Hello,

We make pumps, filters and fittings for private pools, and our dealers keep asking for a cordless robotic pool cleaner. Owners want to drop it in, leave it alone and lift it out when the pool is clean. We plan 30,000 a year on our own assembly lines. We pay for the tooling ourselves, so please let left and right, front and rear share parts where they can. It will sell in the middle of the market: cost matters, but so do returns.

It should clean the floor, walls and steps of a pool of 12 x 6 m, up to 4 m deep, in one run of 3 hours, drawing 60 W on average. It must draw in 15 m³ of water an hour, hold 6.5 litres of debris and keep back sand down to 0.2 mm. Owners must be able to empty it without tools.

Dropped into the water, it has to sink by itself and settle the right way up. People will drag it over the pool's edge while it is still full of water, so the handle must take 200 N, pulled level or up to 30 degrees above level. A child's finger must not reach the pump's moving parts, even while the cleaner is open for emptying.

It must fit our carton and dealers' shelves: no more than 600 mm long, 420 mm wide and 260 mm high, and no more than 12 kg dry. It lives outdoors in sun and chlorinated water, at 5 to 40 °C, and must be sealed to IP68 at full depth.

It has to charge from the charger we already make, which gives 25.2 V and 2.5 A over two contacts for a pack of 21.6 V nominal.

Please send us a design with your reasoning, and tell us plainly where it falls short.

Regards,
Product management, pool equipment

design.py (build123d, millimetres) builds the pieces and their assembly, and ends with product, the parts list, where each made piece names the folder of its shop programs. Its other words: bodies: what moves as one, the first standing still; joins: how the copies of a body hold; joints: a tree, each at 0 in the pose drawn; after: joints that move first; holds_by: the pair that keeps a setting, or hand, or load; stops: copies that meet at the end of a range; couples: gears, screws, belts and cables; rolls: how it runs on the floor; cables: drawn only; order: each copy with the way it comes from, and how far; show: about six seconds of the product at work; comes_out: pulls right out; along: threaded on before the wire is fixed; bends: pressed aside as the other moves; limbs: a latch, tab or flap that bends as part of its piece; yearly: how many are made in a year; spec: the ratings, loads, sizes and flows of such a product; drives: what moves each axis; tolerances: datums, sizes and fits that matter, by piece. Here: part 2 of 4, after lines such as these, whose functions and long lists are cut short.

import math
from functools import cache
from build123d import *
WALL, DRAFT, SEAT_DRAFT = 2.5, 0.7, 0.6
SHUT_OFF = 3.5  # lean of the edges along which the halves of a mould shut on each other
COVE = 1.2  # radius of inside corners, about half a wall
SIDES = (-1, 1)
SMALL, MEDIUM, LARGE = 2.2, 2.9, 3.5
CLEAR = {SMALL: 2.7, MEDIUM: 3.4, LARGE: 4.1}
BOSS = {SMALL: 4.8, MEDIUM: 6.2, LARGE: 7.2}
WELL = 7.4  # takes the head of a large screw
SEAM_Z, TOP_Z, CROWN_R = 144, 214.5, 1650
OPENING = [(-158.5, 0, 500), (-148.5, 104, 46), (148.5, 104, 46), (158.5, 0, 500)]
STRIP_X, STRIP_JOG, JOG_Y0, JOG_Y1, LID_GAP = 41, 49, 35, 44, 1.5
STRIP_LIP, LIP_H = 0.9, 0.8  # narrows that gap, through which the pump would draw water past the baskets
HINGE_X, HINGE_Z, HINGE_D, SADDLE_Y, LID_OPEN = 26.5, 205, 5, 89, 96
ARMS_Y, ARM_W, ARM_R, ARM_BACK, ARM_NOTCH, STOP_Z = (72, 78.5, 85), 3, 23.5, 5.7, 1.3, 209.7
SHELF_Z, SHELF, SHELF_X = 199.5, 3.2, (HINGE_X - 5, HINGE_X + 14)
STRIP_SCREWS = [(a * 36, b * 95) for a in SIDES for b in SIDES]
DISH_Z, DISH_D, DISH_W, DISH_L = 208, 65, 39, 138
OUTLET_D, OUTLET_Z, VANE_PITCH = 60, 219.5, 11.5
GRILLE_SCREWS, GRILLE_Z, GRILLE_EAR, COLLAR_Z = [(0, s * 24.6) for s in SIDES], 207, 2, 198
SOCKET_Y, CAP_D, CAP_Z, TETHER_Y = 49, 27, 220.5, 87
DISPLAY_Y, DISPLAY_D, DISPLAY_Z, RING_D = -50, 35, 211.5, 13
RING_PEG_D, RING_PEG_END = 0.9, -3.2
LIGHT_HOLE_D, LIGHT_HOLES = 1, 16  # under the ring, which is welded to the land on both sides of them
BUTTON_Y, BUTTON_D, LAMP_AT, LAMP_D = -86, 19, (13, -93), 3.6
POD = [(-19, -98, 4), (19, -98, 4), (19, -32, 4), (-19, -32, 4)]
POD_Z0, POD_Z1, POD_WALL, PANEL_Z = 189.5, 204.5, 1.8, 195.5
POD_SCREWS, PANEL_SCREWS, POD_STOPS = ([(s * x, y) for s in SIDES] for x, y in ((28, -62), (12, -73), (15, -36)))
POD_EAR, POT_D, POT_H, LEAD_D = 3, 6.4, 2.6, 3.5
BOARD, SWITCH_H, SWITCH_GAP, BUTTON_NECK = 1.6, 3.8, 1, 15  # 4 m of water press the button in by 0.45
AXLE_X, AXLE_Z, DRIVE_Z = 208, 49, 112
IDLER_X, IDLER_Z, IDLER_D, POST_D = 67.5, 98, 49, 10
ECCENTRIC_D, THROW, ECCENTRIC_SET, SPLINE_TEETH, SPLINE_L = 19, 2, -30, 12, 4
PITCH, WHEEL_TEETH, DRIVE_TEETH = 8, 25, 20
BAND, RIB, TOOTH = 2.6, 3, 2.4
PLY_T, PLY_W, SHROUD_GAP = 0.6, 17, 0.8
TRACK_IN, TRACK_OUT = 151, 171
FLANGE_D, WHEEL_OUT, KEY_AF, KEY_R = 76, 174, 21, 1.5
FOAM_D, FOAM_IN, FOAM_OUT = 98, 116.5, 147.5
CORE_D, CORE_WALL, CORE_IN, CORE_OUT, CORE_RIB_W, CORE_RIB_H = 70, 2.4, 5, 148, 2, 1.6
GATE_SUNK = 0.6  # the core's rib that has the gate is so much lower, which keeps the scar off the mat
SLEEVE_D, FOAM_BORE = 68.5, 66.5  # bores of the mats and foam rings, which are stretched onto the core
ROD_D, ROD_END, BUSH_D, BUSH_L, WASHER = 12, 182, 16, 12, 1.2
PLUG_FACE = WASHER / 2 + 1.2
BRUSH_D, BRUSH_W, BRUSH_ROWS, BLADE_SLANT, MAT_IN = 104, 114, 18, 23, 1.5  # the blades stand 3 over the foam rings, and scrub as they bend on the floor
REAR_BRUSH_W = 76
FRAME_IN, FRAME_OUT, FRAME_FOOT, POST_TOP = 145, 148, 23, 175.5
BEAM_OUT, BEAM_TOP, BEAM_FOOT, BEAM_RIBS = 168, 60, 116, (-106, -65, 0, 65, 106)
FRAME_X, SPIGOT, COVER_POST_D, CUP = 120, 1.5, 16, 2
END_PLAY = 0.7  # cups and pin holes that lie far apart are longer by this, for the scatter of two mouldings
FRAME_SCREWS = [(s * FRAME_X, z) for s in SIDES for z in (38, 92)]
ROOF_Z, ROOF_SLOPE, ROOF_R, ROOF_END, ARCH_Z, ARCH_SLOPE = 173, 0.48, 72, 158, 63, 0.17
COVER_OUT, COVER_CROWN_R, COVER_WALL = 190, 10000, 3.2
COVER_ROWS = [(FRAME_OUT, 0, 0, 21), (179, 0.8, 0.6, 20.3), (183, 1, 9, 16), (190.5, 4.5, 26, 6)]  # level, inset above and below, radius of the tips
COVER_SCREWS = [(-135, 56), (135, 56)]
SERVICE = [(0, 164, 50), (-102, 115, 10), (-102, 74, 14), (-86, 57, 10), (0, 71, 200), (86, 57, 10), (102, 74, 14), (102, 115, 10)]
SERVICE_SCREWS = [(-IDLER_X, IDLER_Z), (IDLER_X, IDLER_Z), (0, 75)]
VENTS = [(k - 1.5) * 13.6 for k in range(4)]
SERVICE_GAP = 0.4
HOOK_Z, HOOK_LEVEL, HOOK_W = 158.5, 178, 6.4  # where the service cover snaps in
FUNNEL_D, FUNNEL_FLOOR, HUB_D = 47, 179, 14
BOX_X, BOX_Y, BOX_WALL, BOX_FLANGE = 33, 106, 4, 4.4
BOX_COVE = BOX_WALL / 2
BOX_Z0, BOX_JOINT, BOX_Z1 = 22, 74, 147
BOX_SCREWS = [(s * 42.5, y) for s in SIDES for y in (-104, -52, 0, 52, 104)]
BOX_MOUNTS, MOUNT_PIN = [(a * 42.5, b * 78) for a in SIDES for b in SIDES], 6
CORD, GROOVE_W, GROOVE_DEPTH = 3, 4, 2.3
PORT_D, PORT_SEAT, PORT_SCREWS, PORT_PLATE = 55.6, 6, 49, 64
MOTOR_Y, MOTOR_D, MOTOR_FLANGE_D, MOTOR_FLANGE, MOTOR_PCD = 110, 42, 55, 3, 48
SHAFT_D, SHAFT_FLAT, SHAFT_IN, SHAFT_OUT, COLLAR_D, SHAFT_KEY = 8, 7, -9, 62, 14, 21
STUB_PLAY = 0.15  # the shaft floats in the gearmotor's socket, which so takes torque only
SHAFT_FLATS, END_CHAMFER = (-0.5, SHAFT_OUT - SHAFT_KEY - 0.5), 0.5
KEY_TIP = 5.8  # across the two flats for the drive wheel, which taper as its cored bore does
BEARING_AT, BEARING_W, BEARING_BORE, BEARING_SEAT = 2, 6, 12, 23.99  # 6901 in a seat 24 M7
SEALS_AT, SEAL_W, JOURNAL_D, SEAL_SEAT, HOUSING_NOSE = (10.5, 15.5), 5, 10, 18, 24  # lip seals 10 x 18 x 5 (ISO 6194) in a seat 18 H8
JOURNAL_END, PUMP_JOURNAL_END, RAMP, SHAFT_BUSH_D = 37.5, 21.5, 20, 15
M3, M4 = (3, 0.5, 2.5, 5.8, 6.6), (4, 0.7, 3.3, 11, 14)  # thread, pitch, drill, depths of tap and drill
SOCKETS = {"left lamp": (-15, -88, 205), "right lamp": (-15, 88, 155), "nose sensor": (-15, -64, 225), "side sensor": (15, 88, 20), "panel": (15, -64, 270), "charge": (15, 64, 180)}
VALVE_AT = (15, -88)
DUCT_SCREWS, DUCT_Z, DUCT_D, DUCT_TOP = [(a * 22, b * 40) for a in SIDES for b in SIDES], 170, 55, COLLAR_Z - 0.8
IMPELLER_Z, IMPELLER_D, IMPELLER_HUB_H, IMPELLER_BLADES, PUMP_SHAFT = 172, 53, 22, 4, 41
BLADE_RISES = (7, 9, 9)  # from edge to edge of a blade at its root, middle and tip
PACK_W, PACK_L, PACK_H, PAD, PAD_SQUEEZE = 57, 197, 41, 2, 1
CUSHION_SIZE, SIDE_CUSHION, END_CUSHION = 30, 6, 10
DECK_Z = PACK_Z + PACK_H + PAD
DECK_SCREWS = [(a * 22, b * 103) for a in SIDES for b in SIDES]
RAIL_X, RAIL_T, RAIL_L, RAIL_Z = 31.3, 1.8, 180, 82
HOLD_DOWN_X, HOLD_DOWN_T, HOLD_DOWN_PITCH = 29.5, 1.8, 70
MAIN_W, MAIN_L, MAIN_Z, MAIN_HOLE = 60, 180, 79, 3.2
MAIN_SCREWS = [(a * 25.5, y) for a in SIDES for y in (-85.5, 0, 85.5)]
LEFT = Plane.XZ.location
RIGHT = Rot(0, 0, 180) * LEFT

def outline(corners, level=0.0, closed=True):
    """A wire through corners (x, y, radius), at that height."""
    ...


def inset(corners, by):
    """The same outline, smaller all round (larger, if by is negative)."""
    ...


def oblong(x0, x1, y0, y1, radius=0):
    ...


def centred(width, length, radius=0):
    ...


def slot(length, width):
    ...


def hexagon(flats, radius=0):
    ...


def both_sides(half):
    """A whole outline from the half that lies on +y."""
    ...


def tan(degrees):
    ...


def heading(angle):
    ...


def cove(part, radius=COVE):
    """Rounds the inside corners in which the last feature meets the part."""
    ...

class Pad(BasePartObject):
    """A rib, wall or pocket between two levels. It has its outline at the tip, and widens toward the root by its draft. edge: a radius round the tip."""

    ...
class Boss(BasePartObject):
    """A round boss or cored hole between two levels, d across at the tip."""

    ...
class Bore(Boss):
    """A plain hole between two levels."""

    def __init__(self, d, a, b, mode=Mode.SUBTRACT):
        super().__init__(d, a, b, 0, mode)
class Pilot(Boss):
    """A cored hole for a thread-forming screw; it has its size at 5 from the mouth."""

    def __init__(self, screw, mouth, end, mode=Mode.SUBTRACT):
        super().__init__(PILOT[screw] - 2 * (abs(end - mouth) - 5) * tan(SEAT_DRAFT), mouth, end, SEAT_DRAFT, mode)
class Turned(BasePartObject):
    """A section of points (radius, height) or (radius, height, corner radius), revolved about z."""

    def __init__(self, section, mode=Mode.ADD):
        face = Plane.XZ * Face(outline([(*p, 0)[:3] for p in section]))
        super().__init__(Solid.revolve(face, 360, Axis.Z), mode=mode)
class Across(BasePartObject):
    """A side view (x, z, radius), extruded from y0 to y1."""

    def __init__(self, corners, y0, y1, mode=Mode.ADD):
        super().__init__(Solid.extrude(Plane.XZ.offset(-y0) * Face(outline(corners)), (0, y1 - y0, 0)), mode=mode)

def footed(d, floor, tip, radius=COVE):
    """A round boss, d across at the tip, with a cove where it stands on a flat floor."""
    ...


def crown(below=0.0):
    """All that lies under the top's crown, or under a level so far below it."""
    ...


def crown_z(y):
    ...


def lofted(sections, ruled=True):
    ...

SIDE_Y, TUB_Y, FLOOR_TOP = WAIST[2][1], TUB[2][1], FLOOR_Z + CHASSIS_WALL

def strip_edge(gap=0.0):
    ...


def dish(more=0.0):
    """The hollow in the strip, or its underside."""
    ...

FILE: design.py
@cache
def make_strip():
    plan, under = lambda gap: strip_edge(gap) + [(-x, -y, r) for x, y, r in strip_edge(gap)], DISH_Z - WALL
    with BuildPart() as lips:
        Pad(plan(STRIP_LIP), 200, 220, 0)
        add(crown(WALL - LIP_H), mode=Mode.INTERSECT)
    with BuildPart() as stops:  # the open lids bear on these pads
        with GridLocations(2 * STRIP_X - 14.5, ARMS_Y[0] + ARMS_Y[1], 2, 2):
            Pad(centred(13, ARMS_Y[1] - ARMS_Y[0] + 7, 2), 213, STOP_Z, 3)
    with BuildPart() as strip:
        Pad(plan(0), 200, 220, 0)
        add(lips.part)
        Pad(both_sides(OPENING), 200, 220, 0, Mode.INTERSECT)
        add(crown(WALL), mode=Mode.SUBTRACT)
        add(dish(WALL) & crown())
        cove(strip)
        add(stops.part)
        Boss(OUTLET_D + 2, under + 1, COLLAR_Z)  # carries the outlet on from the duct
        cove(strip, 1)
        with Locations(*STRIP_SCREWS):
            Boss(BOSS[MEDIUM], 213, SHELF_Z)
        cove(strip, 1)
        with Locations(*POD_SCREWS):
            Boss(BOSS[MEDIUM], 213, POD_Z0 + POD_EAR)
        cove(strip, 0.8)
        with Locations(*POD_STOPS):
            Boss(3, DISH_Z - 1, POD_Z1 + 0.1)
        with Locations((0, BUTTON_Y)):
            Boss(BUTTON_D + 4, 213, POD_Z1 + 0.1)
        cove(strip)
        with GridLocations(2 * HINGE_X, 2 * SADDLE_Y, 2, 2):
            Pad(centred(4, 2), 212, HINGE_Z + HINGE_D / 2 + 0.2)
        add(dish(), mode=Mode.SUBTRACT)
        with PolarLocations(34, 4, 45):
            Pad(centred(9, 1.6), DISH_Z - 1, TOP_Z - 0.6, 2)
        add(crown(), mode=Mode.INTERSECT)
        Boss(OUTLET_D + 0.5, 220, GRILLE_Z, mode=Mode.SUBTRACT)
        Boss(DUCT_D + 1.4, COLLAR_Z, GRILLE_Z, mode=Mode.SUBTRACT)
        with PolarLocations(GRILLE_SCREWS[1][1], 2, 90):  # ears for the grille, between which the impeller's blades pass
            Pad([(-3, -3, 2.9), (5, -3, 0), (5, 3, 0), (-3, 3, 2.9)], GRILLE_Z, COLLAR_Z)
        with Locations((0, DISPLAY_Y)):
            Bore(DISPLAY_D + 0.6, under, DISH_Z + 2)
        with Locations((0, BUTTON_Y)):
            Boss(BUTTON_D + 0.5, 216, POD_Z1, mode=Mode.SUBTRACT)
        with Locations(LAMP_AT):
            Bore(LAMP_D + 0.4, POD_Z1, 216)
        with Locations((0, SOCKET_Y)):
            Bore(12.3, under, DISH_Z)
        with Locations((0, TETHER_Y)):
            Bore(4, 205, 216)
        with Locations(*[(a * STRIP_X, b * y) for a in SIDES for b in SIDES for y in ARMS_Y]):
            Pad(centred(2 * ARM_NOTCH, ARM_W + 1.6), 205, 216, 0, Mode.SUBTRACT)
        for screws, foot, depth in ((STRIP_SCREWS, SHELF_Z, 10), (GRILLE_SCREWS, GRILLE_Z, -8.1), (POD_SCREWS, POD_Z0 + POD_EAR, 18.5)):
            with Locations(*screws):
                Pilot(MEDIUM, foot, foot + depth)
    return strip.part


@cache
def make_grille():
    r, foot, ear = OUTLET_D / 2, GRILLE_Z, GRILLE_SCREWS[1][1] - 3.6
    with BuildPart() as grille:
        Turned([(r - 0.2, OUTLET_Z, 0.8), (r, foot), (r - 2.2, foot), (r - 2, OUTLET_Z)])
        # low bars halve the slots to 4.2, which keeps a child's finger from the impeller; ears for two screws
        for k in range(-2, 3):
            half = math.sqrt((r - 1.2) ** 2 - (k * VANE_PITCH) ** 2) if k else ear + 0.3
            Pad(oblong(k * VANE_PITCH - 0.6, k * VANE_PITCH + 0.6, -half, half), foot, foot + 4)
        with PolarLocations(0, 2, 90):
            Pad(oblong(ear, r - 1.5, -VANE_PITCH / 2, VANE_PITCH / 2), foot, foot + GRILLE_EAR, 0)
        with Locations(*GRILLE_SCREWS):
            Bore(CLEAR[MEDIUM], foot, foot + GRILLE_EAR)
        for k, rise in enumerate((4, 3, 1, 0)):
            x = (k - 1.5) * VANE_PITCH
            half, top = math.sqrt((r - 1.2) ** 2 - x * x), OUTLET_Z - 0.9
            side = [(-half, foot), (half, foot), (half, top), (half - 2, top), (half - 9, top + rise + 0.5), (9 - half, top + rise + 0.5), (2 - half, top), (-half, top)]
            with BuildPart(mode=Mode.PRIVATE) as vane:
                with BuildSketch(Plane.YZ.offset(x)):
                    Polygon(*side, align=None)
                extrude(amount=3, both=True)
                Across([(x - 1, foot - 1, 0), (x + 1, foot - 1, 0), (x + 0.6, 224, 0), (x - 0.6, 224, 0)], -r, r, Mode.INTERSECT)
            add(vane.part)
    return grille.part


@cache
def make_charge_cap():
    seat, land = DISH_Z + 2, crown_z(TETHER_Y)
    with BuildPart() as cap:
        with Locations((0, SOCKET_Y)):
            Turned([(0, CAP_Z), (CAP_D / 2, CAP_Z - 0.6, 0.6), (CAP_D / 2, CAP_Z - 2.5), (11, CAP_Z - 2.5), (11, seat), (8.6, seat), (8.6, CAP_Z - 2.5), (0, CAP_Z - 2.5)])
        with BuildSketch(Plane.YZ):
            add(Face(outline([(SOCKET_Y, CAP_Z - 1, 0), (TETHER_Y - 9, CAP_Z - 1, 8), (TETHER_Y - 2.5, land + 0.1, 0), (TETHER_Y + 2.5, land + 0.1, 0), (TETHER_Y - 5, CAP_Z + 1.2, 12), (SOCKET_Y, CAP_Z + 1.2, 0)])))
        extrude(amount=4.5, both=True)
        with Locations((0, SOCKET_Y)):
            Bore(9, CAP_Z - 1, CAP_Z + 1.2, Mode.ADD)
        # barbed peg through the strip
        with Locations((0, TETHER_Y)):
            Turned([(0, land + 0.5), (1.95, land + 0.5), (1.95, land - WALL - 0.2), (2.6, land - WALL - 0.2), (1.3, land - 6), (0, land - 6)])
    return cap.part


@cache
def make_panel_housing():
    ceiling, r, corner = POD_Z1 - POD_WALL, DISPLAY_D / 2, POD_WALL / 2
    with BuildPart() as display:
        with Locations((0, DISPLAY_Y)):
            Turned([(0, ceiling), (r + 1.2, ceiling), (r + 1.2, POD_Z1), (r + 0.09, POD_Z1, corner), (r, DISPLAY_Z - 0.7), (r - 0.7, DISPLAY_Z), (0, DISPLAY_Z)])
        Pad(inset(POD, (DISPLAY_Z - POD_Z1) * tan(DRAFT)), POD_Z0, DISPLAY_Z, mode=Mode.INTERSECT)
    with BuildPart() as pod:
        Pad(POD, POD_Z0, POD_Z1)
        add(display.part)
        Pad(oblong(-32.5, 32.5, POD_SCREWS[0][1] - 5, POD_SCREWS[0][1] + 9, 3), POD_Z0, POD_Z0 + POD_EAR, 0)
        Pad(inset(POD, POD_WALL), POD_Z0, ceiling, mode=Mode.SUBTRACT, edge=corner)
        with Locations((0, DISPLAY_Y)):
            Boss(DISPLAY_D - 4, ceiling - corner, DISPLAY_Z - 2.3, mode=Mode.SUBTRACT, edge=corner)
            Turned([(RING_D / 2 - 2.1, DISPLAY_Z - 1.1), (RING_D / 2 + 0.1, DISPLAY_Z - 1.1), (RING_D / 2 + 0.1, DISPLAY_Z), (RING_D / 2 - 2.1, DISPLAY_Z)], Mode.SUBTRACT)
            with PolarLocations(RING_D / 2 - 1, LIGHT_HOLES):
                Bore(LIGHT_HOLE_D, ceiling, DISPLAY_Z)
        with Locations(*PANEL_SCREWS):
            Boss(BOSS[SMALL], ceiling, PANEL_Z + BOARD)
            Pilot(SMALL, PANEL_Z + BOARD, ceiling + 0.3)
        with Locations(*POD_SCREWS):
            Bore(CLEAR[MEDIUM], POD_Z0, POD_Z1)
        with Locations((0, BUTTON_Y)):
            Bore(BUTTON_NECK, ceiling, POD_Z1)
        with Locations(LAMP_AT):
            Bore(LAMP_D + 0.05, ceiling, POD_Z1)
    return pod.part


POD_LEAD, PANEL_BOARD = (11, -62), inset(POD, POD_WALL + 0.6)


@cache
def make_panel_back():
    with BuildPart() as back:
        Pad(inset(POD, -0.2), POD_Z0 - POD_WALL, POD_Z0, 0)
        Pad(inset(POD, POD_WALL), POD_Z0, POD_Z0 + 1.5, 0)
        Pad(inset(POD, POD_WALL + 1.2), POD_Z0, POD_Z0 + 1.5, 0, Mode.SUBTRACT)
        with Locations(POD_LEAD):
            Boss(POT_D + 2.6, POD_Z0, POD_Z0 + 2)
            Bore(POT_D, POD_Z0 - POD_WALL, POD_Z0 - POD_WALL + POT_H)
            Bore(LEAD_D + 0.2, POD_Z0, POD_Z0 + 2)
    return back.part


@cache
def make_panel_potting():
    with BuildPart() as resin:
        Bore(POT_D - 0.04, 0, POT_H, Mode.ADD)
        Bore(LEAD_D, 0, POT_H)
    return resin.part


@cache
def make_panel_board():
    with BuildPart() as board:
        Pad(PANEL_BOARD, 0, BOARD, 0)
        with Locations(*PANEL_SCREWS):
            Bore(CLEAR[SMALL], 0, BOARD)
    return board.part


@cache
def make_light_ring():
    with BuildPart() as ring:
        Turned([(RING_D / 2 - 2, -1.1), (RING_D / 2, -1.1), (RING_D / 2, 0.1), (RING_D / 2 - 2, 0.1)])
        with Locations((RING_D / 2 - 1, 0)):  # a peg through one of the housing's light holes; its free end takes the gate
            Boss(RING_PEG_D, -1.1, RING_PEG_END)
    return ring.part


@cache
def make_lamp_pipe():
    r, top = LAMP_D / 2, crown_z(LAMP_AT[1]) + 0.3 - POD_Z1
    with BuildPart() as pipe:
        Turned([(0, -5), (r - 0.08, -5), (r, 0), (r + 0.9, 0), (r + 0.9, 1), (r, 1), (r - 0.1, top, 0.6), (0, top)])
    return pipe.part


@cache
def make_button():
    """Moulded through the panel housing's ceiling, to which it bonds; a lip keys it underneath"""
    r, top, stem = BUTTON_D / 2, crown_z(BUTTON_Y) + 0.5 - POD_Z1, PANEL_Z + BOARD + SWITCH_H + SWITCH_GAP - POD_Z1
    neck, lip = BUTTON_NECK / 2, -POD_WALL - 0.8
    with BuildPart() as button:
        Turned([(0, top - 0.7), (r / 2, top - 0.7, 20), (r - 1.2, top), (r - 0.1, top, 0.7), (r, 0), (neck, 0), (neck, -POD_WALL), (neck + 1.3, -POD_WALL), (neck + 1.3, lip),
                (r - 3, lip), (r - 3.1, top - 4.6, 0.5), (2.2, top - 4.6, 0.5), (1.8, stem), (0, stem)])
    return button.part


# Tracks, wheels and rollers

WHEEL_R, DRIVE_R = (teeth * PITCH / math.tau for teeth in (WHEEL_TEETH, DRIVE_TEETH))
WEB_OUT, WHEEL_HOLLOW = WHEEL_OUT - 5.5, 2 * (WHEEL_R - 6.3)
BEND_R = IDLER_D / 2 + RIB + BAND / 2
IDLER_AT = complex(IDLER_X, IDLER_Z) + THROW * heading(math.radians(ECCENTRIC_SET))
# What the track's neutral line runs round, anticlockwise; a negative radius bends it back.
TRACK_WAY = [(complex(AXLE_X, AXLE_Z), WHEEL_R), (IDLER_AT, -BEND_R), (complex(0, DRIVE_Z), DRIVE_R), (-IDLER_AT.conjugate(), -BEND_R), (complex(-AXLE_X, AXLE_Z), WHEEL_R)]


@cache
def track_runs():
    """Each arc and straight of the neutral line: its length, first point, first direction and radius."""
    ways = []
    for (a, ra), (b, rb) in zip(TRACK_WAY, TRACK_WAY[1:] + TRACK_WAY[:1]):
        ways.append(math.atan2((b - a).imag, (b - a).real) - math.asin((rb - ra) / abs(b - a)))
    runs = []
    for k, ((a, ra), (b, rb)) in enumerate(zip(TRACK_WAY, TRACK_WAY[1:] + TRACK_WAY[:1])):
        turn = (math.copysign(1, ra) * (ways[k] - ways[k - 1])) % math.tau
        leave, reach = a - 1j * heading(ways[k]) * ra, b - 1j * heading(ways[k]) * rb
        runs += [(turn * abs(ra), a - 1j * heading(ways[k - 1]) * ra, ways[k - 1], ra), (abs(reach - leave), leave, ways[k], 0)]
    return runs


TRACK_LENGTH = sum(run[0] for run in track_runs())
TRACK_TEETH = round(TRACK_LENGTH / PITCH)
TRACK_PITCH = TRACK_LENGTH / TRACK_TEETH


def on_track(along, out=0.0):
    """The point so far along the neutral line, and so far outside it."""
    along %= TRACK_LENGTH
    for length, start, way, radius in track_runs():
        if along <= length + 1e-9:
            break
        along -= length
    if radius:
        point = start + 1j * heading(way) * radius - 1j * heading(way + along / radius) * (radius + out)
    else:
        point = start + heading(way) * (along - 1j * out)
    return point.real, point.imag


def wheel_turn(k):
    """The angle at which the wheel at that place of the track's way has a gap under a tooth."""
    runs, centre = track_runs(), TRACK_WAY[k][0]
    middle = sum(run[0] for run in runs[:2 * k]) + runs[2 * k][0] / 2
    x, y = on_track(round(middle / TRACK_PITCH) * TRACK_PITCH)
    return math.degrees(math.atan2(y - centre.imag, x - centre.real))


def track_face(out):
    """All that lies within a line so far outside the neutral one."""
    with BuildSketch() as face:
        with BuildLine():
            along = 0
            for length, _, _, radius in track_runs():
                start, middle, end = (on_track(along + share * length, out) for share in (0, 0.5, 1))
                if radius:
                    ThreePointArc(start, middle, end)
                else:
                    Line(start, end)
                along += length
        make_face()
    return face.sketch


@cache
def make_track_cord():
    """One layer of cord, wound side by side on the neutral line"""
    with BuildPart() as ply:
        with BuildSketch(Plane.XY.offset((TRACK_IN + TRACK_OUT - PLY_W) / 2)):
            add(track_face(PLY_T / 2))
            add(track_face(-PLY_T / 2), mode=Mode.SUBTRACT)
        extrude(amount=PLY_W)
    return ply.part


@cache
def make_track():
    """Moulded round its cords in the outline in which it runs, not as a round ring"""
    def points(steps):
        return [on_track(k * TRACK_PITCH + step, out) for k in range(TRACK_TEETH) for step, out in steps(k)]

    back, face, middle = BAND / 2, -BAND / 2, TRACK_PITCH / 2
    rib = [(-2.5, back), (-1.6, back + RIB), (1.6, back + RIB), (2.5, back)]
    # inner teeth, and in every third gap the groove of a nose on which the cord is wound
    tooth = [(-2, face), (-1.2, face - TOOTH), (1.2, face - TOOTH), (2, face)]
    nose = [(middle - 0.7, face), (middle - 0.5, 0.1 - PLY_T / 2), (middle + 0.5, 0.1 - PLY_T / 2), (middle + 0.7, face)]
    with BuildPart() as track:
        with BuildSketch(Plane.XY.offset(TRACK_IN)):
            Polygon(*points(lambda k: rib), align=None)
            Polygon(*points(lambda k: tooth + nose if k % 3 == 2 else tooth), align=None, mode=Mode.SUBTRACT)
        extrude(amount=TRACK_OUT - TRACK_IN)
        add(make_track_cord(), mode=Mode.SUBTRACT)
    return track.part


def sprocket(teeth):
    """A track wheel's toothed outline, with a gap on +x."""
    radius = teeth * PITCH / math.tau
    tip, root = radius - BAND / 2, radius - BAND / 2 - TOOTH - 0.5
    points = [heading((k * PITCH + step) / radius) * r for k in range(teeth) for step, r in ((-2.7, tip), (-1.7, root), (1.7, root), (2.7, tip))]
    return [(p.real, p.imag, 0) for p in points]


def bush_seat():
    """The seat of a roller bush, from its mouth down; the bush has the same taper."""
    Boss(BUSH_D - 2 * (BUSH_L - 1) * tan(SEAT_DRAFT), 0, 1 - BUSH_L, SEAT_DRAFT, Mode.SUBTRACT)


@cache
def make_track_wheel():
    back, web, hollow = TRACK_IN - 0.4, WEB_OUT, WHEEL_HOLLOW
    with BuildPart() as wheel:
        Pad(sprocket(WHEEL_TEETH), TRACK_OUT + 0.5, back, 0.6)
        Turned([(0, TRACK_OUT + 0.5), (FLANGE_D / 2, TRACK_OUT + 0.5), (FLANGE_D / 2 - 0.1, WHEEL_OUT, 1), (0, WHEEL_OUT)])
        Boss(hollow, back, web - WALL, mode=Mode.SUBTRACT, edge=COVE)
        Turned([(0, web), (hollow / 2, web, COVE), (hollow / 2 + 0.2, WHEEL_OUT - 1), (hollow / 2 + 2.5, WHEEL_OUT), (0, WHEEL_OUT)], Mode.SUBTRACT)
        Turned([(17.25, web - 1), (19.05, web - 1), (18.8, WHEEL_OUT - 1.5), (17.5, WHEEL_OUT - 1.5)])
        cove(wheel, 0.8)
        Boss(BUSH_D + 4.6, web - 1, WHEEL_OUT - 1)
        cove(wheel)
        Pad(hexagon(KEY_AF - 0.3, KEY_R), web - 1, CORE_OUT - 9, 0.6)  # drives the roller
        cove(wheel)
        with PolarLocations(17.8, 8):
            Pad(centred(16.4, 1.3), web - 1, WHEEL_OUT - 1.2, 2)
        with PolarLocations(17.8, 6):
            Pad(centred(16.4, 1.3), web - 1, back + 4, 0.6)
        with Locations((0, 0, WHEEL_OUT - 1)):
            bush_seat()
        Boss(BUSH_D - 1, CORE_OUT - 9, WHEEL_OUT - BUSH_L, mode=Mode.SUBTRACT)
        with PolarLocations(22.3, 2, 22.5):  # lets the air out of wheel and hub
            Bore(3.5, web - WALL, web)
    return wheel.part


def d_section(d, flats):
    """A shaft's section with one flat, on +x."""
    with BuildSketch() as section:
        Circle(d / 2)
        with Locations((flats - d / 2, 0)):
            Rectangle(d, d, align=(Align.MIN, Align.CENTER), mode=Mode.SUBTRACT)
    return section.sketch


def keyed_bore(mouth, end, x0, x1):
    """A cored socket for a shaft with flats at x0 and x1."""
    with BuildPart() as bore:
        Boss(SHAFT_D + 0.04, mouth, end, SEAT_DRAFT)
        Pad(oblong(x0 - 0.02, x1 + 0.02, -SHAFT_D, SHAFT_D), mouth, end, SEAT_DRAFT, Mode.INTERSECT)
    return bore.part


@cache
def make_drive_wheel():
    back, front, web, end = TRACK_IN - 0.4, TRACK_OUT + 0.5, TRACK_IN + 9, MOTOR_Y + SHAFT_OUT
    with BuildPart() as wheel:
        Pad(sprocket(DRIVE_TEETH), front, back, 0.6)
        Boss(2 * (DRIVE_R - 6.5), back, web, mode=Mode.SUBTRACT, edge=COVE)
        Boss(2 * (DRIVE_R - 6.5), front, web + WALL, mode=Mode.SUBTRACT, edge=COVE)
        Boss(HUB_D - 0.6, web + 1, end - SHAFT_KEY + 0.5)
        cove(wheel)
        Boss(HUB_D - 0.3, web + 1, FUNNEL_FLOOR + 2, SEAT_DRAFT)
        cove(wheel)
        with PolarLocations(13, 6, 30):
            Pad(centred(13.6, 1.4), web + 1, front - 1)
        add(keyed_bore(end - SHAFT_KEY, end, -KEY_TIP / 2, KEY_TIP / 2), mode=Mode.SUBTRACT)
        Bore(4.5, end, end + 3)
        Boss(8.6, FUNNEL_FLOOR + 2, end + 3, mode=Mode.SUBTRACT)
    return wheel.part


@cache
def make_drive_bush():
    r = HUB_D / 2 + 0.3  # nylon swells in water
    with BuildPart() as bush:
        Turned([(r + 0.5, 1.6), (12.5, 1.6, 0.6), (12.5, 0), (9.04, 0), (9.04, -6.1), (9.4, -6.1), (8.7, -7.4), (r + 0.4, -7.4), (r, -6.9), (r, 1.1)])
    return bush.part


ECCENTRIC_IN, ECCENTRIC_FLANGE, ECCENTRIC_OUT = FRAME_OUT + 2, POST_TOP - 2.3, POST_TOP - 0.3


@cache
def make_idler():
    r, bore, back, front = IDLER_D / 2, ECCENTRIC_D / 2 + 0.15, FRAME_OUT + 0.4, ECCENTRIC_FLANGE - 0.3
    middle, taper = (TRACK_IN + TRACK_OUT) / 2, (front - back) * tan(SEAT_DRAFT)
    with BuildPart() as idler:
        Turned([(r, middle), (r - 0.12, TRACK_OUT + 0.7), (r - 2.2, TRACK_OUT + 0.7), (r - 2.4, middle + 1.2, 1), (bore + 2.4, middle + 1.2, 1), (bore + 2.2, front), (bore + 0.4, front), (bore, front - 0.5),
                (bore - taper, back), (bore + 2.1, back), (bore + 2.4, middle - 1.2, 1), (r - 2.4, middle - 1.2, 1), (r - 2.2, TRACK_IN - 0.7), (r - 0.12, TRACK_IN - 0.7)])
    return idler.part


def spline(play=0.0):
    """The teeth on the tip of an idler's post."""
    points = [heading(k * math.pi / SPLINE_TEETH) * (POST_D / 2 - 0.1 - 0.8 * (k % 2) + play) for k in range(2 * SPLINE_TEETH)]
    return [(p.real, p.imag, 0) for p in points]


@cache
def make_idler_eccentric():
    """It is drawn off the spline, turned with a spanner and pushed back; the service cover keeps it there"""
    r, back, flange, front = ECCENTRIC_D / 2, ECCENTRIC_IN, ECCENTRIC_FLANGE, ECCENTRIC_OUT
    tip = r - (flange - back) * tan(SEAT_DRAFT)
    with BuildPart() as eccentric:
        with Locations((THROW, 0)):
            Turned([(0, back), (tip - 0.5, back), (tip, back + 0.8), (r, flange), (0, flange)])
            Pad(hexagon(22), flange, front)
        Boss(POST_D + 0.15, back, POST_TOP - SPLINE_L + 0.3, 0.5, Mode.SUBTRACT)
        Pad(spline(0.1), POST_TOP - SPLINE_L, front, 0.5, Mode.SUBTRACT)
        with Locations((THROW / 2, 0)):
            with PolarLocations(7.3, 3, -32, 96):
                Boss(2.2, front, back + 3, 0.5, Mode.SUBTRACT)
    return eccentric.part

@cache
def make_roller_hub():
    r, face = CORE_D / 2 - CORE_WALL, TRACK_IN - 0.5
    with BuildPart() as hub:
        Turned([(0, face), (FLANGE_D / 2, face, 0.8), (FLANGE_D / 2, CORE_OUT), (r - 0.03, CORE_OUT, COVE), (r - 0.16, CORE_OUT - 10), (r - 0.8, CORE_OUT - 11), (r - 2, CORE_OUT - 11), (r - 2.2, CORE_OUT, COVE), (0, CORE_OUT)])
        Pad(hexagon(KEY_AF + 4.2, KEY_R + 2), CORE_OUT + 1, CORE_OUT - 9)
        cove(hub)
        with PolarLocations(0, 6):
            Pad(oblong(13.2, r - 1.3, -0.65, 0.65), CORE_OUT, CORE_OUT - 7)
        Pad(hexagon(KEY_AF - 0.2, KEY_R - 0.3), face, CORE_OUT - 9, 0.6, Mode.SUBTRACT)
        with PolarLocations(22.3, 6, 30):  # the roller floods through these
            Bore(5, CORE_OUT, face)
    return hub.part


def core_ribs(z0, z1, count=2, turn=0, play=0.0, sunk=0.0):
    """Ribs along a roller's core, or the grooves that sit on them"""
    root, tip, half = CORE_D / 2 - (2 if play else 0.5), CORE_D / 2 + CORE_RIB_H - sunk, CORE_RIB_W / 2 + play
    with BuildPart() as ribs:
        with PolarLocations(0, count, turn):
            Pad([(root, -half, 0), (tip, -half, 0.4), (tip, half, 0.4), (root, half, 0)], z0, z1, 0)
    return ribs.part


@cache
def make_roller_core():
    """Two long ribs drive mat and foam ring. Two short ones keep the ring and a narrow mat in their places"""
    r, bore, middle = CORE_D / 2, CORE_D / 2 - CORE_WALL, (CORE_IN + CORE_OUT) / 2
    with BuildPart() as core:
        Turned([(r, CORE_IN), (r, CORE_OUT), (bore + COVE, CORE_OUT), (bore, CORE_OUT - COVE), (bore - (middle - CORE_IN) * tan(SEAT_DRAFT), middle), (bore, CORE_IN)])
        add([core_ribs(CORE_IN + 3, CORE_OUT, 1, sunk=GATE_SUNK), core_ribs(CORE_IN + 3, CORE_OUT, 1, 180), core_ribs(MAT_IN + REAR_BRUSH_W + 0.5, FOAM_IN - 0.5, turn=90)])
    return core.part


@cache
def make_roller_plug():
    r, face = CORE_D / 2 - CORE_WALL, PLUG_FACE
    with BuildPart() as plug:
        Turned([(0, face), (CORE_D / 2 - 0.3, face), (CORE_D / 2 - 0.3, CORE_IN), (r - 0.03, CORE_IN), (r - 0.16, CORE_IN + 10), (r - 0.8, CORE_IN + 11), (r - 2, CORE_IN + 11), (r - 2.2, face + WALL, COVE), (0, face + WALL)])
        Boss(BUSH_D + 4.6, CORE_IN - 1, face + BUSH_L - 1)
        cove(plug)
        with PolarLocations(0, 6):
            Pad(oblong(9.2, r - 1.3, -0.65, 0.65), CORE_IN - 1, CORE_IN + 6)
        with PolarLocations(r - 6.5, 6, 30):  # the roller floods through these
            Bore(5, face, face + WALL)
        with Locations(Pos(0, 0, face) * Rot(180, 0, 0)):
            bush_seat()
    return plug.part


@cache
def make_roller_bush():
    bore, r, taper = ROD_D / 2 + 0.12, BUSH_D / 2 + 0.04, (BUSH_L - 1.7) * tan(SEAT_DRAFT)
    with BuildPart() as bush:
        Turned([(bore + 0.5, 1), (10, 1), (10, 0), (r, 0), (r - taper, 1.7 - BUSH_L), (r - 0.5, 1.2 - BUSH_L), (bore + 0.4, 1.2 - BUSH_L), (bore, 1.7 - BUSH_L), (bore + taper, 0.5)])
    return bush.part


@cache
def make_thrust_washer():
    with BuildPart() as washer:
        with BuildSketch():
            Circle(10)
            Circle(ROD_D / 2 + 0.2, mode=Mode.SUBTRACT)
        extrude(amount=WASHER)
    return washer.part


TAP_D, TAP_PITCH, TAP_DRILL, TAP_DEPTH, DRILL_DEPTH = M4


def tapped_end(end, way, size=M4):
    """Section of a tapped hole with its drill point, in a face at that level."""
    d, _, drill, tapped, drilled = size
    steps = ((0, 0), (d / 2 + 0.3, 0), (d / 2, 0.3), (d / 2, tapped), (drill / 2, tapped), (drill / 2, drilled), (0, drilled + 0.3 * drill))
    return [(r, end - way * depth) for r, depth in steps]


@cache
def make_rod():
    with BuildPart() as rod:
        Cylinder(ROD_D / 2, 2 * ROD_END)
        chamfer(rod.edges().filter_by(GeomType.CIRCLE), END_CHAMFER)
        for way in SIDES:
            Turned(tapped_end(way * ROD_END, way), Mode.SUBTRACT)
    return rod.part


@cache
def make_foam_ring():
    bore, r = FOAM_BORE / 2, FOAM_D / 2
    with BuildPart() as ring:
        Turned([(bore, FOAM_IN), (r, FOAM_IN, 1.5), (r, FOAM_OUT, 2), (bore, FOAM_OUT)])
        add(core_ribs(FOAM_IN, FOAM_OUT, play=0.1), mode=Mode.SUBTRACT)
    return ring.part


def brush_mat(width, blades, grooves):
    """Rows of blades in a chevron, so many a leg, with cross fins between them. Moulded as a closed sleeve with its buckles shut, not flat"""
    bore, tip = SLEEVE_D / 2, BRUSH_D / 2
    base, step = CORE_D / 2 + 3.2, width / (2 * blades)
    swing = lambda z: math.degrees(-abs(z) * tan(BLADE_SLANT) / tip)
    with BuildPart() as blade:
        length = step / math.cos(math.radians(BLADE_SLANT)) - 1.4
        with BuildSketch(Plane.XY):
            Polygon((base - 1.5, -1), (tip, -0.6), (tip, 0.6), (base - 1.5, 1), align=None)
        extrude(amount=length / 2, both=True)
    with BuildPart() as fin:
        Pad([(base - 1, -2.6, 0), (tip - 1, -5, 0), (tip - 1, 5.5, 2.5), (base - 1, 2.6, 0)], -1, 1, 0)
        Across([(base - 2, -0.9, 0), (tip, -0.55, 0), (tip, 0.55, 0), (base - 2, 0.9, 0)], -6, 6, Mode.INTERSECT)
    places = []
    for row in range(BRUSH_ROWS):
        for k in range(2 * blades):
            z = (k + 0.5) * step - width / 2
            places.append((blade.part, row * 360 / BRUSH_ROWS + swing(z), z, math.copysign(BLADE_SLANT, z)))
            places += [(fin.part, (row + 0.5) * 360 / BRUSH_ROWS + swing(z + d), z + d, 0) for d in (-step / 4, step / 4)]
    with BuildPart() as mat:
        Turned([(bore, -width / 2), (base, -width / 2), (base, width / 2), (bore, width / 2)])
        with Locations(*[Pos(0, 0, (k + 0.5) * width / (blades + 1) - width / 2) * Rot(0, 90, 0) for k in range(blades + 1)]):
            Pad(centred(12, 14, 1.5), base - 1.2, base + 1.4, 3)
            Pad(centred(8, 4, 1), base + 1, base + 3, 3)
        add(core_ribs(-width / 2, width / 2, grooves, play=0.1), mode=Mode.SUBTRACT)
        add([part.moved(Rot(0, 0, angle) * Pos(0, 0, z) * Rot(slant, 0, 0)) for part, angle, z, slant in places if abs((angle + 180) % 360 - 180) > 15])
    return mat.part


@cache
def make_front_mat():
    return brush_mat(BRUSH_W, 3, 4)


@cache
def make_rear_mat():
    return brush_mat(REAR_BRUSH_W, 2, 2)


# Side frames and covers

SHUTTER = oblong(-13, 13, DRIVE_Z - 13.5, SEAM_Z + 3, 4)


@cache
def make_side_frame():
    end, foot = ROOF_END - 3, FRAME_FOOT
    shoulder, (post_x, post_z) = ROOF_Z - ROOF_SLOPE * end, COVER_SCREWS[1]
    half = [(BEAM_FOOT, foot + 0.3, 4), (post_x + 5.5, post_z - 4, 0), (post_x + 5.5, BEAM_TOP, 0)]
    section = half + [(-x, z, r) for x, z, r in half[::-1]]
    with BuildPart() as cells:
        Pad(inset(section, 2.2), BEAM_OUT, FRAME_OUT, SEAT_DRAFT)
        for x in BEAM_RIBS:
            Pad(oblong(x - 0.7, x + 0.7, foot, BEAM_TOP), FRAME_OUT, BEAM_OUT, SEAT_DRAFT, Mode.SUBTRACT)
        fillet(cells.edges().filter_by(lambda e: e.center().Z < BEAM_OUT - 1), 1)
    with BuildPart() as shroud:
        r = DRIVE_R + BAND / 2 + RIB + SHROUD_GAP
        Turned([(r - 0.26, FRAME_OUT - 1), (r + 2.01, FRAME_OUT - 1), (r + 1.75, TRACK_OUT), (r + 0.6, TRACK_OUT), (r, TRACK_OUT - 1.5)])
        Pad([(0, 0, 0), (40 * tan(50), 40, 0), (-40 * tan(50), 40, 0)], FRAME_OUT - 1, TRACK_OUT, mode=Mode.INTERSECT)
    with BuildPart() as frame:
        Pad([(0, ROOF_Z, ROOF_R), (-end, shoulder, 2), (-end, foot, 8), (end, foot, 8), (end, shoulder, 2)], FRAME_IN, FRAME_OUT, 0)
        # a beam from one of the cover's posts to the other, which guards the track's lower run
        Pad(section, FRAME_OUT, BEAM_OUT, SEAT_DRAFT)
        fillet(frame.edges(Select.LAST).group_by(Axis.Z)[0].sort_by(Axis.Y)[-1], COVE)
        add(cells.part, mode=Mode.SUBTRACT)
        # all that follows lies behind the cover
        Pad([(0, ROOF_Z - 3.8, ROOF_R - 4), (-end, shoulder - 3.8, 0), (-end, shoulder - 5.8, 0), (0, ROOF_Z - 5.8, ROOF_R - 6), (end, shoulder - 5.8, 0), (end, shoulder - 3.8, 0)], FRAME_OUT, FRAME_OUT + 2.5, 0)
        with Locations(*SERVICE_SCREWS[:2]):
            Boss(POST_D + 4, FRAME_OUT, ECCENTRIC_IN, 0)
            Boss(POST_D, FRAME_OUT, POST_TOP - SPLINE_L, 0.5)
            Pad(spline(), POST_TOP - SPLINE_L, POST_TOP, 0.5)
        with Locations(SERVICE_SCREWS[2]):
            Boss(POST_D, FRAME_OUT - 1, POST_TOP, 0.5)
        cove(frame)
        with Locations(*SERVICE_SCREWS):
            Boss(5.4, FRAME_IN, POST_TOP - 14, mode=Mode.SUBTRACT)
            Pilot(LARGE, POST_TOP, POST_TOP - 12)
        with Locations(*COVER_SCREWS):  # the rods' load comes through the cover into the cups of these posts
            add(footed(COVER_POST_D, FRAME_OUT, POST_TOP + CUP))
            Pad(slot(WELL + 4.3 + END_PLAY, WELL + 4.3), POST_TOP + CUP, POST_TOP, 3, Mode.SUBTRACT)
            Boss(COVER_POST_D - 4.6, FRAME_IN, POST_TOP - 3, SEAT_DRAFT, Mode.SUBTRACT, 0.8)
            Boss(BOSS[LARGE], POST_TOP - 2, POST_TOP - 13.5)
            cove(frame, 0.8)
            Pilot(LARGE, POST_TOP, POST_TOP - 12)
        # on the back, a rim that shuts the chassis' channel for the shaft, and seats for the chassis' bosses
        Pad(SHUTTER, FRAME_IN + 1, SIDE_Y + 0.1)
        cove(frame, 1)
        Pad(inset(SHUTTER, 1.8), SIDE_Y, FRAME_IN, mode=Mode.SUBTRACT, edge=1)
        with Locations(*FRAME_SCREWS):
            Boss(BOSS[LARGE] + 4.4, FRAME_OUT, FRAME_OUT + SPIGOT, 3)
            Boss(BOSS[LARGE] + 0.4, FRAME_IN, FRAME_IN + SPIGOT, 8, Mode.SUBTRACT)
            Bore(CLEAR[LARGE], FRAME_IN, FRAME_OUT + SPIGOT)
        with Locations((0, DRIVE_Z)):
            add(shroud.part)
            cove(frame, 1)
            Boss(SHAFT_BUSH_D + 4.6, FRAME_OUT, FRAME_OUT + SPIGOT, 3)
            Boss(SHAFT_BUSH_D + 0.25, FRAME_IN, FRAME_OUT + SPIGOT, mode=Mode.SUBTRACT)
    return frame.part


@cache
def cover_form(wall=0.0):
    """Side cover and service cover as one solid, or the room so far inside them."""
    sections = []
    for level, above, below, radius in COVER_ROWS:
        roof, arch = ROOF_Z - (above + wall) * math.hypot(1, ROOF_SLOPE), ARCH_Z + below + wall
        reach = (roof - arch) / (ROOF_SLOPE - ARCH_SLOPE)
        tip, radius = roof - ROOF_SLOPE * reach, max(radius - wall, 0.4)
        sections.append(([(0, roof, ROOF_R - above - wall), (-reach, tip, radius), (0, arch, 200), (reach, tip, radius)], level - 0.8 * wall))
    with BuildPart() as form:
        add(lofted(sections))
        edge = COVER_OUT - wall - 240 ** 2 / (2 * COVER_CROWN_R)
        with BuildSketch(Plane.XZ):
            with BuildLine():
                ThreePointArc((-240, edge), (0, COVER_OUT - wall), (240, edge))
                Polyline((240, edge), (240, 130), (-240, 130), (-240, edge))
            make_face()
        extrude(amount=-200, mode=Mode.INTERSECT)
        if wall:
            fillet(form.faces().sort_by(Axis.Z)[-1].edges(), wall / 2)
    return form.part


def track_room(more=0.0):
    """Where the side cover's wall stops short of track and wheels."""
    with BuildPart() as room:
        Pad(oblong(-240, 240, 0, 80), 130, POST_TOP + more, 0)
        for s in SIDES:
            Across([(s * (ROOF_END - more), 140, 0), (s * (ROOF_END + 3 - more), POST_TOP + more, 5), (s * 240, POST_TOP + more, 0), (s * 240, 140, 0)], 0, 120)
    return room.part


def roof_vent(x, top=ROOF_Z):
    with BuildPart() as vent:
        Across(oblong(x - 5.8, x + 5.8, 173.5, 176.5, 0.8), 152, top)
    return vent.part


AXLES = [(-AXLE_X, AXLE_Z), (AXLE_X, AXLE_Z)]


@cache
def make_side_cover():
    with BuildPart() as room:
        add(cover_form(COVER_WALL))
        with Locations(*COVER_SCREWS):
            Boss(WELL + 4, COVER_OUT, POST_TOP, mode=Mode.SUBTRACT)
        with Locations(*AXLES):
            Boss(ROD_D + 5.6, COVER_OUT, POST_TOP + 0.5, mode=Mode.SUBTRACT)
    with BuildPart() as cover:
        add(cover_form())
        add([room.part, track_room()], mode=Mode.SUBTRACT)
        with GridLocations(5, 0, 2, 1):
            Pad(oblong(-0.6, 0.6, HOOK_Z, HOOK_Z + 3.2), COVER_OUT - 3.6, HOOK_LEVEL)
        Pad(SERVICE, 177, 195, 0, Mode.SUBTRACT)
        add([roof_vent(x) for x in VENTS], mode=Mode.SUBTRACT)
        with Locations(*COVER_SCREWS):
            Boss(WELL, 195, POST_TOP + WALL, mode=Mode.SUBTRACT)
            Bore(CLEAR[LARGE] + 0.3, POST_TOP, POST_TOP + WALL)
        with Locations(*AXLES):
            Turned([(0, POST_TOP), (ROD_D / 2 + 1.1, POST_TOP), (ROD_D / 2 + 0.1, POST_TOP + 1.3), (ROD_D / 2 + 0.05, ROD_END), (0, ROD_END)], Mode.SUBTRACT)
            Bore(4.5, ROD_END, ROD_END + WALL)
            Boss(WELL + 0.7, 195, ROD_END + WALL, mode=Mode.SUBTRACT)
        with Locations(*[Pos(s * (AXLE_X - 8), AXLE_Z + 2) * Rot(0, 0, -s * 14) for s in SIDES]):
            Pad(slot(22, 5.5), 191, 186.5, 5, Mode.SUBTRACT)
    return cover.part


@cache
def make_service_cover():
    r = FUNNEL_D / 2
    with BuildPart() as room:
        add(cover_form(COVER_WALL))
        with Locations(*SERVICE_SCREWS):
            Boss(WELL + 4, COVER_OUT, POST_TOP, mode=Mode.SUBTRACT)
        cove(room)
        with Locations((0, DRIVE_Z)):
            Turned([(0, COVER_OUT), (r + 3.2, COVER_OUT), (14.3, FUNNEL_FLOOR - WALL), (11.2, FUNNEL_FLOOR - WALL, COVE), (11.1, FUNNEL_FLOOR - 6), (0, FUNNEL_FLOOR - 6)], Mode.SUBTRACT)
        cove(room, COVER_WALL / 2)
    with BuildPart() as hook:
        with BuildSketch(Plane.YZ):
            Polygon(*[(HOOK_Z + up, level) for up, level in ((-2, COVER_OUT - 1), (-1.7, HOOK_LEVEL - 3), (-0.6, HOOK_LEVEL - 3), (1.15, HOOK_LEVEL - 0.6), (1.15, HOOK_LEVEL - 0.1), (-0.5, HOOK_LEVEL - 0.1), (-0.65, COVER_OUT - 1))], align=None)
        extrude(amount=HOOK_W, both=True)
        Pad(oblong(-HOOK_W / 2, HOOK_W / 2, HOOK_Z - 5, HOOK_Z + 5), COVER_OUT, HOOK_LEVEL - 3, SHUT_OFF, Mode.INTERSECT)
    with BuildPart() as flute:
        Across([(13, FUNNEL_FLOOR - 0.2, 0), (r - 0.6, COVER_OUT - 1, 0), (r - 1.5, COVER_OUT - 1, 0), (12.8, FUNNEL_FLOOR + 0.9, 0)], -0.5, 0.5)
    with BuildPart() as cover:
        add(cover_form())
        Pad(inset(SERVICE, SERVICE_GAP), 170, 195, 0, Mode.INTERSECT)
        add(room.part, mode=Mode.SUBTRACT)
        add(hook.part)
        with Locations((0, DRIVE_Z)):
            Turned([(0, COVER_OUT + 1), (r + 0.8, COVER_OUT + 1), (12.8, FUNNEL_FLOOR, COVE), (0, FUNNEL_FLOOR)], Mode.SUBTRACT)
            with PolarLocations(0, 24):
                add(flute.part)
            Turned([(0, FUNNEL_FLOOR), (9.4, FUNNEL_FLOOR), (9, FUNNEL_FLOOR - 1), (9.06, FUNNEL_FLOOR - 6), (0, FUNNEL_FLOOR - 6)], Mode.SUBTRACT)
        with Locations(*SERVICE_SCREWS):
            Boss(WELL, 195, POST_TOP + WALL, mode=Mode.SUBTRACT)
            Bore(CLEAR[LARGE] + 0.3, POST_TOP, POST_TOP + WALL)
    return cover.part


# Sealed box and pump

BOX = centred(2 * BOX_X, 2 * BOX_Y, 7)
GASKET_LINE = inset(BOX, -3.5)
BOX_RIM = centred(2 * 47, 2 * (BOX_Y + 9), 7)
PORT_CORNERS = [(a * PORT_SCREWS / 2, b * PORT_SCREWS / 2) for a in SIDES for b in SIDES]
# Each motor's flange: z points out of the box.
LEFT_PORT, RIGHT_PORT, PUMP_PORT = LEFT * Pos(0, DRIVE_Z, MOTOR_Y), RIGHT * Pos(0, DRIVE_Z, MOTOR_Y), Pos(0, 0, BOX_Z1)
PORTS = [LEFT_PORT, RIGHT_PORT, PUMP_PORT]
BATTERY_PAD, MAIN_BOARD = centred(48, 170, 4), centred(MAIN_W, MAIN_L, 3)
PAD_WINDOW = centred(32, 154, 4)  # the pads bear along the pack's edges, near the deck's rails
DECK_PLATE = centred(2 * BOX_X - 1.4, 2 * BOX_Y - 0.5, 7)
PORT_SQUEEZED = 1.9  # room for an O-ring of 2.5


@cache
def make_box_housing():
    top, ceiling = BOX_JOINT + BOX_FLANGE, BOX_Z1 - BOX_WALL
    taper = lambda z: (z - BOX_JOINT) * tan(DRAFT)
    with BuildPart() as flange:
        Pad(inset(BOX, taper(BOX_Z1) - BOX_WALL), BOX_JOINT, BOX_Z1, edge=4)
        Pad(BOX_RIM, BOX_JOINT, top)
        cove(flange, BOX_COVE)
    with BuildPart() as box:
        Pad(inset(BOX, taper(BOX_Z1) - BOX_WALL), BOX_JOINT, BOX_Z1, edge=4)
        for port, root in zip(PORTS, (-5, -5, -2)):
            with Locations(port):
                Boss(PORT_D + 8.6, root, PORT_SEAT)
                cove(box)
                with Locations(*PORT_CORNERS):
                    Boss(BOSS[LARGE], root, PORT_SEAT)
        add(flange.part)
        with Locations(*BOX_SCREWS):
            add(footed(BOSS[LARGE], top, top + 7, 0.8))
        with Locations(*DUCT_SCREWS):
            add(footed(BOSS[LARGE], BOX_Z1, DUCT_Z))
        Pad(inset(BOX, taper(ceiling)), BOX_JOINT, ceiling, mode=Mode.SUBTRACT, edge=BOX_COVE)
        with PolarLocations(0, 2), GridLocations(0, HOLD_DOWN_PITCH, 1, 2):
            Pad(oblong(HOLD_DOWN_X, BOX_X + 1, -HOLD_DOWN_T / 2, HOLD_DOWN_T / 2), ceiling, RAIL_Z, SEAT_DRAFT)
        with Locations(*PORTS):
            Boss(PORT_D, PORT_SEAT, -5.5, 0.6, Mode.SUBTRACT)
            Bore(PORT_D + 6, PORT_SEAT - PORT_SQUEEZED, PORT_SEAT)
            with Locations(*PORT_CORNERS):
                Pilot(MEDIUM, PORT_SEAT, PORT_SEAT - 7.5)
        with Locations(*BOX_SCREWS):
            Pilot(LARGE, BOX_JOINT, top + 7)
        with Locations(*BOX_MOUNTS):
            Bore(CLEAR[LARGE] + 0.4, BOX_JOINT, top)
        with Locations(*DUCT_SCREWS):
            Pilot(LARGE, DUCT_Z, BOX_Z1 + 2)
        with Locations(*[at[:2] for at in SOCKETS.values()], VALVE_AT):
            Bore(12.2, ceiling, BOX_Z1)
    return box.part


@cache
def make_box_tray():
    floor, under = BOX_Z0 + BOX_WALL, BOX_JOINT - BOX_FLANGE
    taper = lambda z: (BOX_JOINT - z) * tan(DRAFT)
    with BuildPart() as tray:
        Pad(inset(BOX, taper(BOX_Z0) - BOX_WALL), BOX_JOINT, BOX_Z0)
        fillet(tray.edges().group_by(Axis.Z)[0], BOX_COVE + BOX_WALL)
        Pad(BOX_RIM, BOX_JOINT, under)
        cove(tray, BOX_COVE)
        with Locations(*BOX_MOUNTS):  # flat seats for the chassis' posts
            Boss(9.4, under - BOX_COVE, under, 3, Mode.SUBTRACT)
        Pad(inset(BOX, taper(floor)), BOX_JOINT, floor, mode=Mode.SUBTRACT, edge=BOX_COVE)
        with BuildSketch(Plane.XY.offset(BOX_JOINT)):
            add(Face(outline(inset(GASKET_LINE, -GROOVE_W / 2))))
            add(Face(outline(inset(GASKET_LINE, GROOVE_W / 2))), mode=Mode.SUBTRACT)
        extrude(amount=-GROOVE_DEPTH, mode=Mode.SUBTRACT)
        with Locations(*[Pos(x, y) * Rot(0, 0, 90 - math.copysign(90, y)) for x, y in DECK_SCREWS]):
            Pad([(-2.7, -2.7, 2.5), (2.7, -2.7, 2.5), (2.7, 5, 0), (-2.7, 5, 0)], floor, DECK_Z, SEAT_DRAFT)
        with Locations(*DECK_SCREWS):
            Pilot(MEDIUM, DECK_Z, DECK_Z - 16)
        with Locations(*BOX_SCREWS):
            Bore(CLEAR[LARGE] + 0.4, under, BOX_JOINT)
        with Locations(*BOX_MOUNTS):
            Pad(centred(MOUNT_PIN + 0.3, MOUNT_PIN + 0.3 + END_PLAY, MOUNT_PIN / 2), under, BOX_JOINT, mode=Mode.SUBTRACT)
    return tray.part


@cache
def make_box_gasket():
    with BuildPart() as gasket:
        Pad(inset(GASKET_LINE, -1.3), -GROOVE_DEPTH, CORD - GROOVE_DEPTH, 0)
        Pad(inset(GASKET_LINE, 1.3), -GROOVE_DEPTH, CORD - GROOVE_DEPTH, 0, Mode.SUBTRACT)
        fillet(gasket.edges().filter_by(Axis.Z, reverse=True), 1.1)
    return gasket.part


@cache
def make_battery_deck():
    with BuildPart() as deck:
        Pad(DECK_PLATE, DECK_Z, DECK_Z + WALL, 0)
        with Locations(*MAIN_SCREWS):
            Boss(BOSS[MEDIUM], DECK_Z + WALL, MAIN_Z)
            Pilot(MEDIUM, MAIN_Z, DECK_Z)
        with GridLocations(30, 0, 2, 1):
            Pad(centred(1.5, 180), DECK_Z + WALL, DECK_Z + WALL + 2, 0)
        with GridLocations(2 * RAIL_X, 0, 2, 1):
            Pad(centred(RAIL_T, RAIL_L), DECK_Z + WALL, RAIL_Z, SEAT_DRAFT)
        fillet(deck.edges(Select.LAST).group_by(lambda e: abs(e.center().X))[0], COVE)
        with Locations(*DECK_SCREWS):
            Bore(CLEAR[MEDIUM], DECK_Z, DECK_Z + WALL)
        with GridLocations(0, 2 * 97, 1, 2):
            Pad(slot(35, 10), DECK_Z, DECK_Z + WALL, 0, Mode.SUBTRACT)
    return deck.part


@cache
def make_battery_pad():
    with BuildPart() as pad:
        Pad(BATTERY_PAD, 0, PAD + PAD_SQUEEZE, 0)
        Pad(PAD_WINDOW, 0, PAD + PAD_SQUEEZE, 0, Mode.SUBTRACT)
    return pad.part


CUSHION = centred(CUSHION_SIZE, CUSHION_SIZE, 3)


def cushion(thickness):
    with BuildPart() as pad:
        Pad(CUSHION, 0, thickness, 0)
    return pad.part


@cache
def make_side_cushion():
    return cushion(SIDE_CUSHION)


@cache
def make_end_cushion():
    return cushion(END_CUSHION)


@cache
def make_main_board():
    with BuildPart() as board:
        Pad(MAIN_BOARD, 0, BOARD, 0)
        with Locations(*MAIN_SCREWS):
            Bore(MAIN_HOLE, 0, BOARD)
    return board.part


HOUSING_FLOOR, BEARING_END = 3, BEARING_AT + BEARING_W
HOUSING_WAIST = [(10.4, BEARING_END), (10.3, BEARING_END + 0.8), (7.7, BEARING_END + 0.8), (7.5, SEALS_AT[0])]  # between the two seats, as cast


def housing_dish():
    """The hollow by which the water reaches the floor that the motor's flange lies on."""
    r, face = PORT_D / 2 - 2.8, PORT_SEAT + 3
    with BuildPart() as hollow:
        with BuildSketch(Plane.XY.offset(face)) as plan:
            Circle(r + 0.4)
            with PolarLocations(MOTOR_PCD / 2, 4):
                Circle(3.5, mode=Mode.SUBTRACT)
            fillet(plan.vertices(), 2)
        extrude(amount=HOUSING_FLOOR - face, taper=4)
        fillet(hollow.edges().group_by(Axis.Z)[0], 1)
    return hollow.part


def housing_form():
    """The seal housing without its bores."""
    face, back, r = PORT_SEAT + 3, PORT_SEAT, PORT_D / 2 - 0.25
    with BuildPart() as housing:
        Pad(centred(PORT_PLATE - 0.3, PORT_PLATE - 0.3, 8), back, face, 3)
        Turned([(0, back), (r, back), (r - 0.25, 0.5), (r - 0.75, 0), (0, 0)])
        add(housing_dish(), mode=Mode.SUBTRACT)
        Turned([(0, HOUSING_FLOOR), (16.4, HOUSING_FLOOR), (15.1, HOUSING_FLOOR + 1), (14.7, SEALS_AT[0] + 0.3, 1), (12, SEALS_AT[0] + 1.3, 1), (11.6, HOUSING_NOSE, 0.8), (0, HOUSING_NOSE)])
        with Locations(*PORT_CORNERS):
            Boss(CLEAR[MEDIUM], back, face, 5.5, Mode.SUBTRACT)
    return housing.part


@cache
def make_seal_housing():
    """It carries a motor's heat to the water."""
    bearing, seal = BEARING_SEAT / 2, SEAL_SEAT / 2
    with BuildPart() as housing:
        add(housing_form())
        Turned([(0, 0), (bearing + 0.5, 0), (bearing, 0.5), (bearing, BEARING_END), *HOUSING_WAIST, (seal, SEALS_AT[0]), (seal, HOUSING_NOSE - 0.8), (seal + 0.8 * tan(30), HOUSING_NOSE), (0, HOUSING_NOSE)], Mode.SUBTRACT)
        with PolarLocations(MOTOR_PCD / 2, 4):
            Turned(tapped_end(0, -1, M3), Mode.SUBTRACT)
    return housing.part


@cache
def make_shaft_bush():
    """The drive shaft's second bearing, close behind the wheel. It sits in the seals' bore, which it shuts, and in the side frame."""
    seat, r, bore = SEAL_SEAT / 2 + 0.04, SHAFT_BUSH_D / 2, JOURNAL_D / 2 + 0.06
    back, flange, end = SEALS_AT[1] + SEAL_W + 0.2, HOUSING_NOSE + 1.2, JOURNAL_END + 2
    with BuildPart() as bush:
        Turned([(bore + 1.5, back), (seat - 0.4, back), (seat - 0.02, back + 0.5), (seat, HOUSING_NOSE), (10.5, HOUSING_NOSE), (10.5, flange), (r + 0.15, flange), (r + 0.02, end - 0.8), (r - 0.5, end),
                (bore, end), (bore + 0.11, flange + 2), (bore + 1.4, flange - 1)])
    return bush.part


def shaft_steps(journal_end):
    """From the collar to the end's diameter: the bearing's seat, the seals' journal and the ramp that leads their lips onto it."""
    seat, journal = BEARING_BORE / 2, JOURNAL_D / 2
    return [(COLLAR_D / 2, 0), (COLLAR_D / 2, BEARING_AT), (seat, BEARING_AT), (seat, BEARING_END + 0.2), (seat - 0.4, BEARING_END + 1), (journal, BEARING_END + 1),
            (journal, journal_end), (SHAFT_D / 2, journal_end + (journal - SHAFT_D / 2) / tan(RAMP))]


def key_at(z):
    return KEY_TIP / 2 + (SHAFT_OUT - z) * tan(SEAT_DRAFT)


@cache
def make_drive_shaft():
    r, stub, flat = SHAFT_D / 2, (SHAFT_D - STUB_PLAY) / 2, SHAFT_FLAT - (SHAFT_D + STUB_PLAY) / 2
    with BuildPart() as shaft:
        Turned([(0, SHAFT_IN), (stub - END_CHAMFER, SHAFT_IN), (stub, SHAFT_IN + END_CHAMFER), (stub, 0), *shaft_steps(JOURNAL_END), (r, SHAFT_OUT - END_CHAMFER), (r - END_CHAMFER, SHAFT_OUT), (0, SHAFT_OUT)])
        Turned(tapped_end(SHAFT_OUT, 1), Mode.SUBTRACT)
        Pad(oblong(flat, r + 1, -r, r), SHAFT_IN, SHAFT_FLATS[0], 0, Mode.SUBTRACT)
        with PolarLocations(0, 2):
            Across([(key_at(SHAFT_FLATS[1]), SHAFT_FLATS[1], 0), (r + 1, SHAFT_FLATS[1], 0), (r + 1, SHAFT_OUT, 0), (key_at(SHAFT_OUT), SHAFT_OUT, 0)], -r, r, Mode.SUBTRACT)
    return shaft.part


def blade_sections(tip=27):
    """From root to tip: each section's plane, its half chord, and the heights of its underside at both edges."""
    return [(Plane.YZ.offset(radius), 0.57 * radius, 11.2 + rise / 2, 11.2 - rise / 2) for radius, rise in zip((5.5, 16, tip), BLADE_RISES)]


def under_blade():
    with BuildPart() as under:
        for plane, half, high, low in blade_sections(29):
            with BuildSketch(plane):
                Polygon((-half - 1.5, -5), (half + 0.9, -5), (half, low + 1), (-half, high + 1), align=None)
        loft()
    return under.part


@cache
def make_impeller():
    end = BOX_Z1 + PUMP_SHAFT - IMPELLER_Z
    with BuildPart() as blade:
        for plane, half, high, low in blade_sections():
            with BuildSketch(plane):
                Polygon((-half, high), (half, low), (half, low + 2.4), (-half, high + 2.4), align=None)
        loft()
        Bore(IMPELLER_D, 0, 25, Mode.INTERSECT)
    with BuildPart() as heel:  # under each blade, the hub tapers the other way
        add(under_blade())
        Boss(14.9, IMPELLER_HUB_H, 0, mode=Mode.INTERSECT)
    with BuildPart() as impeller:
        Boss(14, 0, IMPELLER_HUB_H)
        with PolarLocations(0, IMPELLER_BLADES):
            add([blade.part, heel.part])
        add(keyed_bore(0, end, -SHAFT_D, SHAFT_FLAT - SHAFT_D / 2), mode=Mode.SUBTRACT)
        Bore(4.5, end, end + 3)
        Boss(8.6, IMPELLER_HUB_H, end + 3, mode=Mode.SUBTRACT)
    return impeller.part
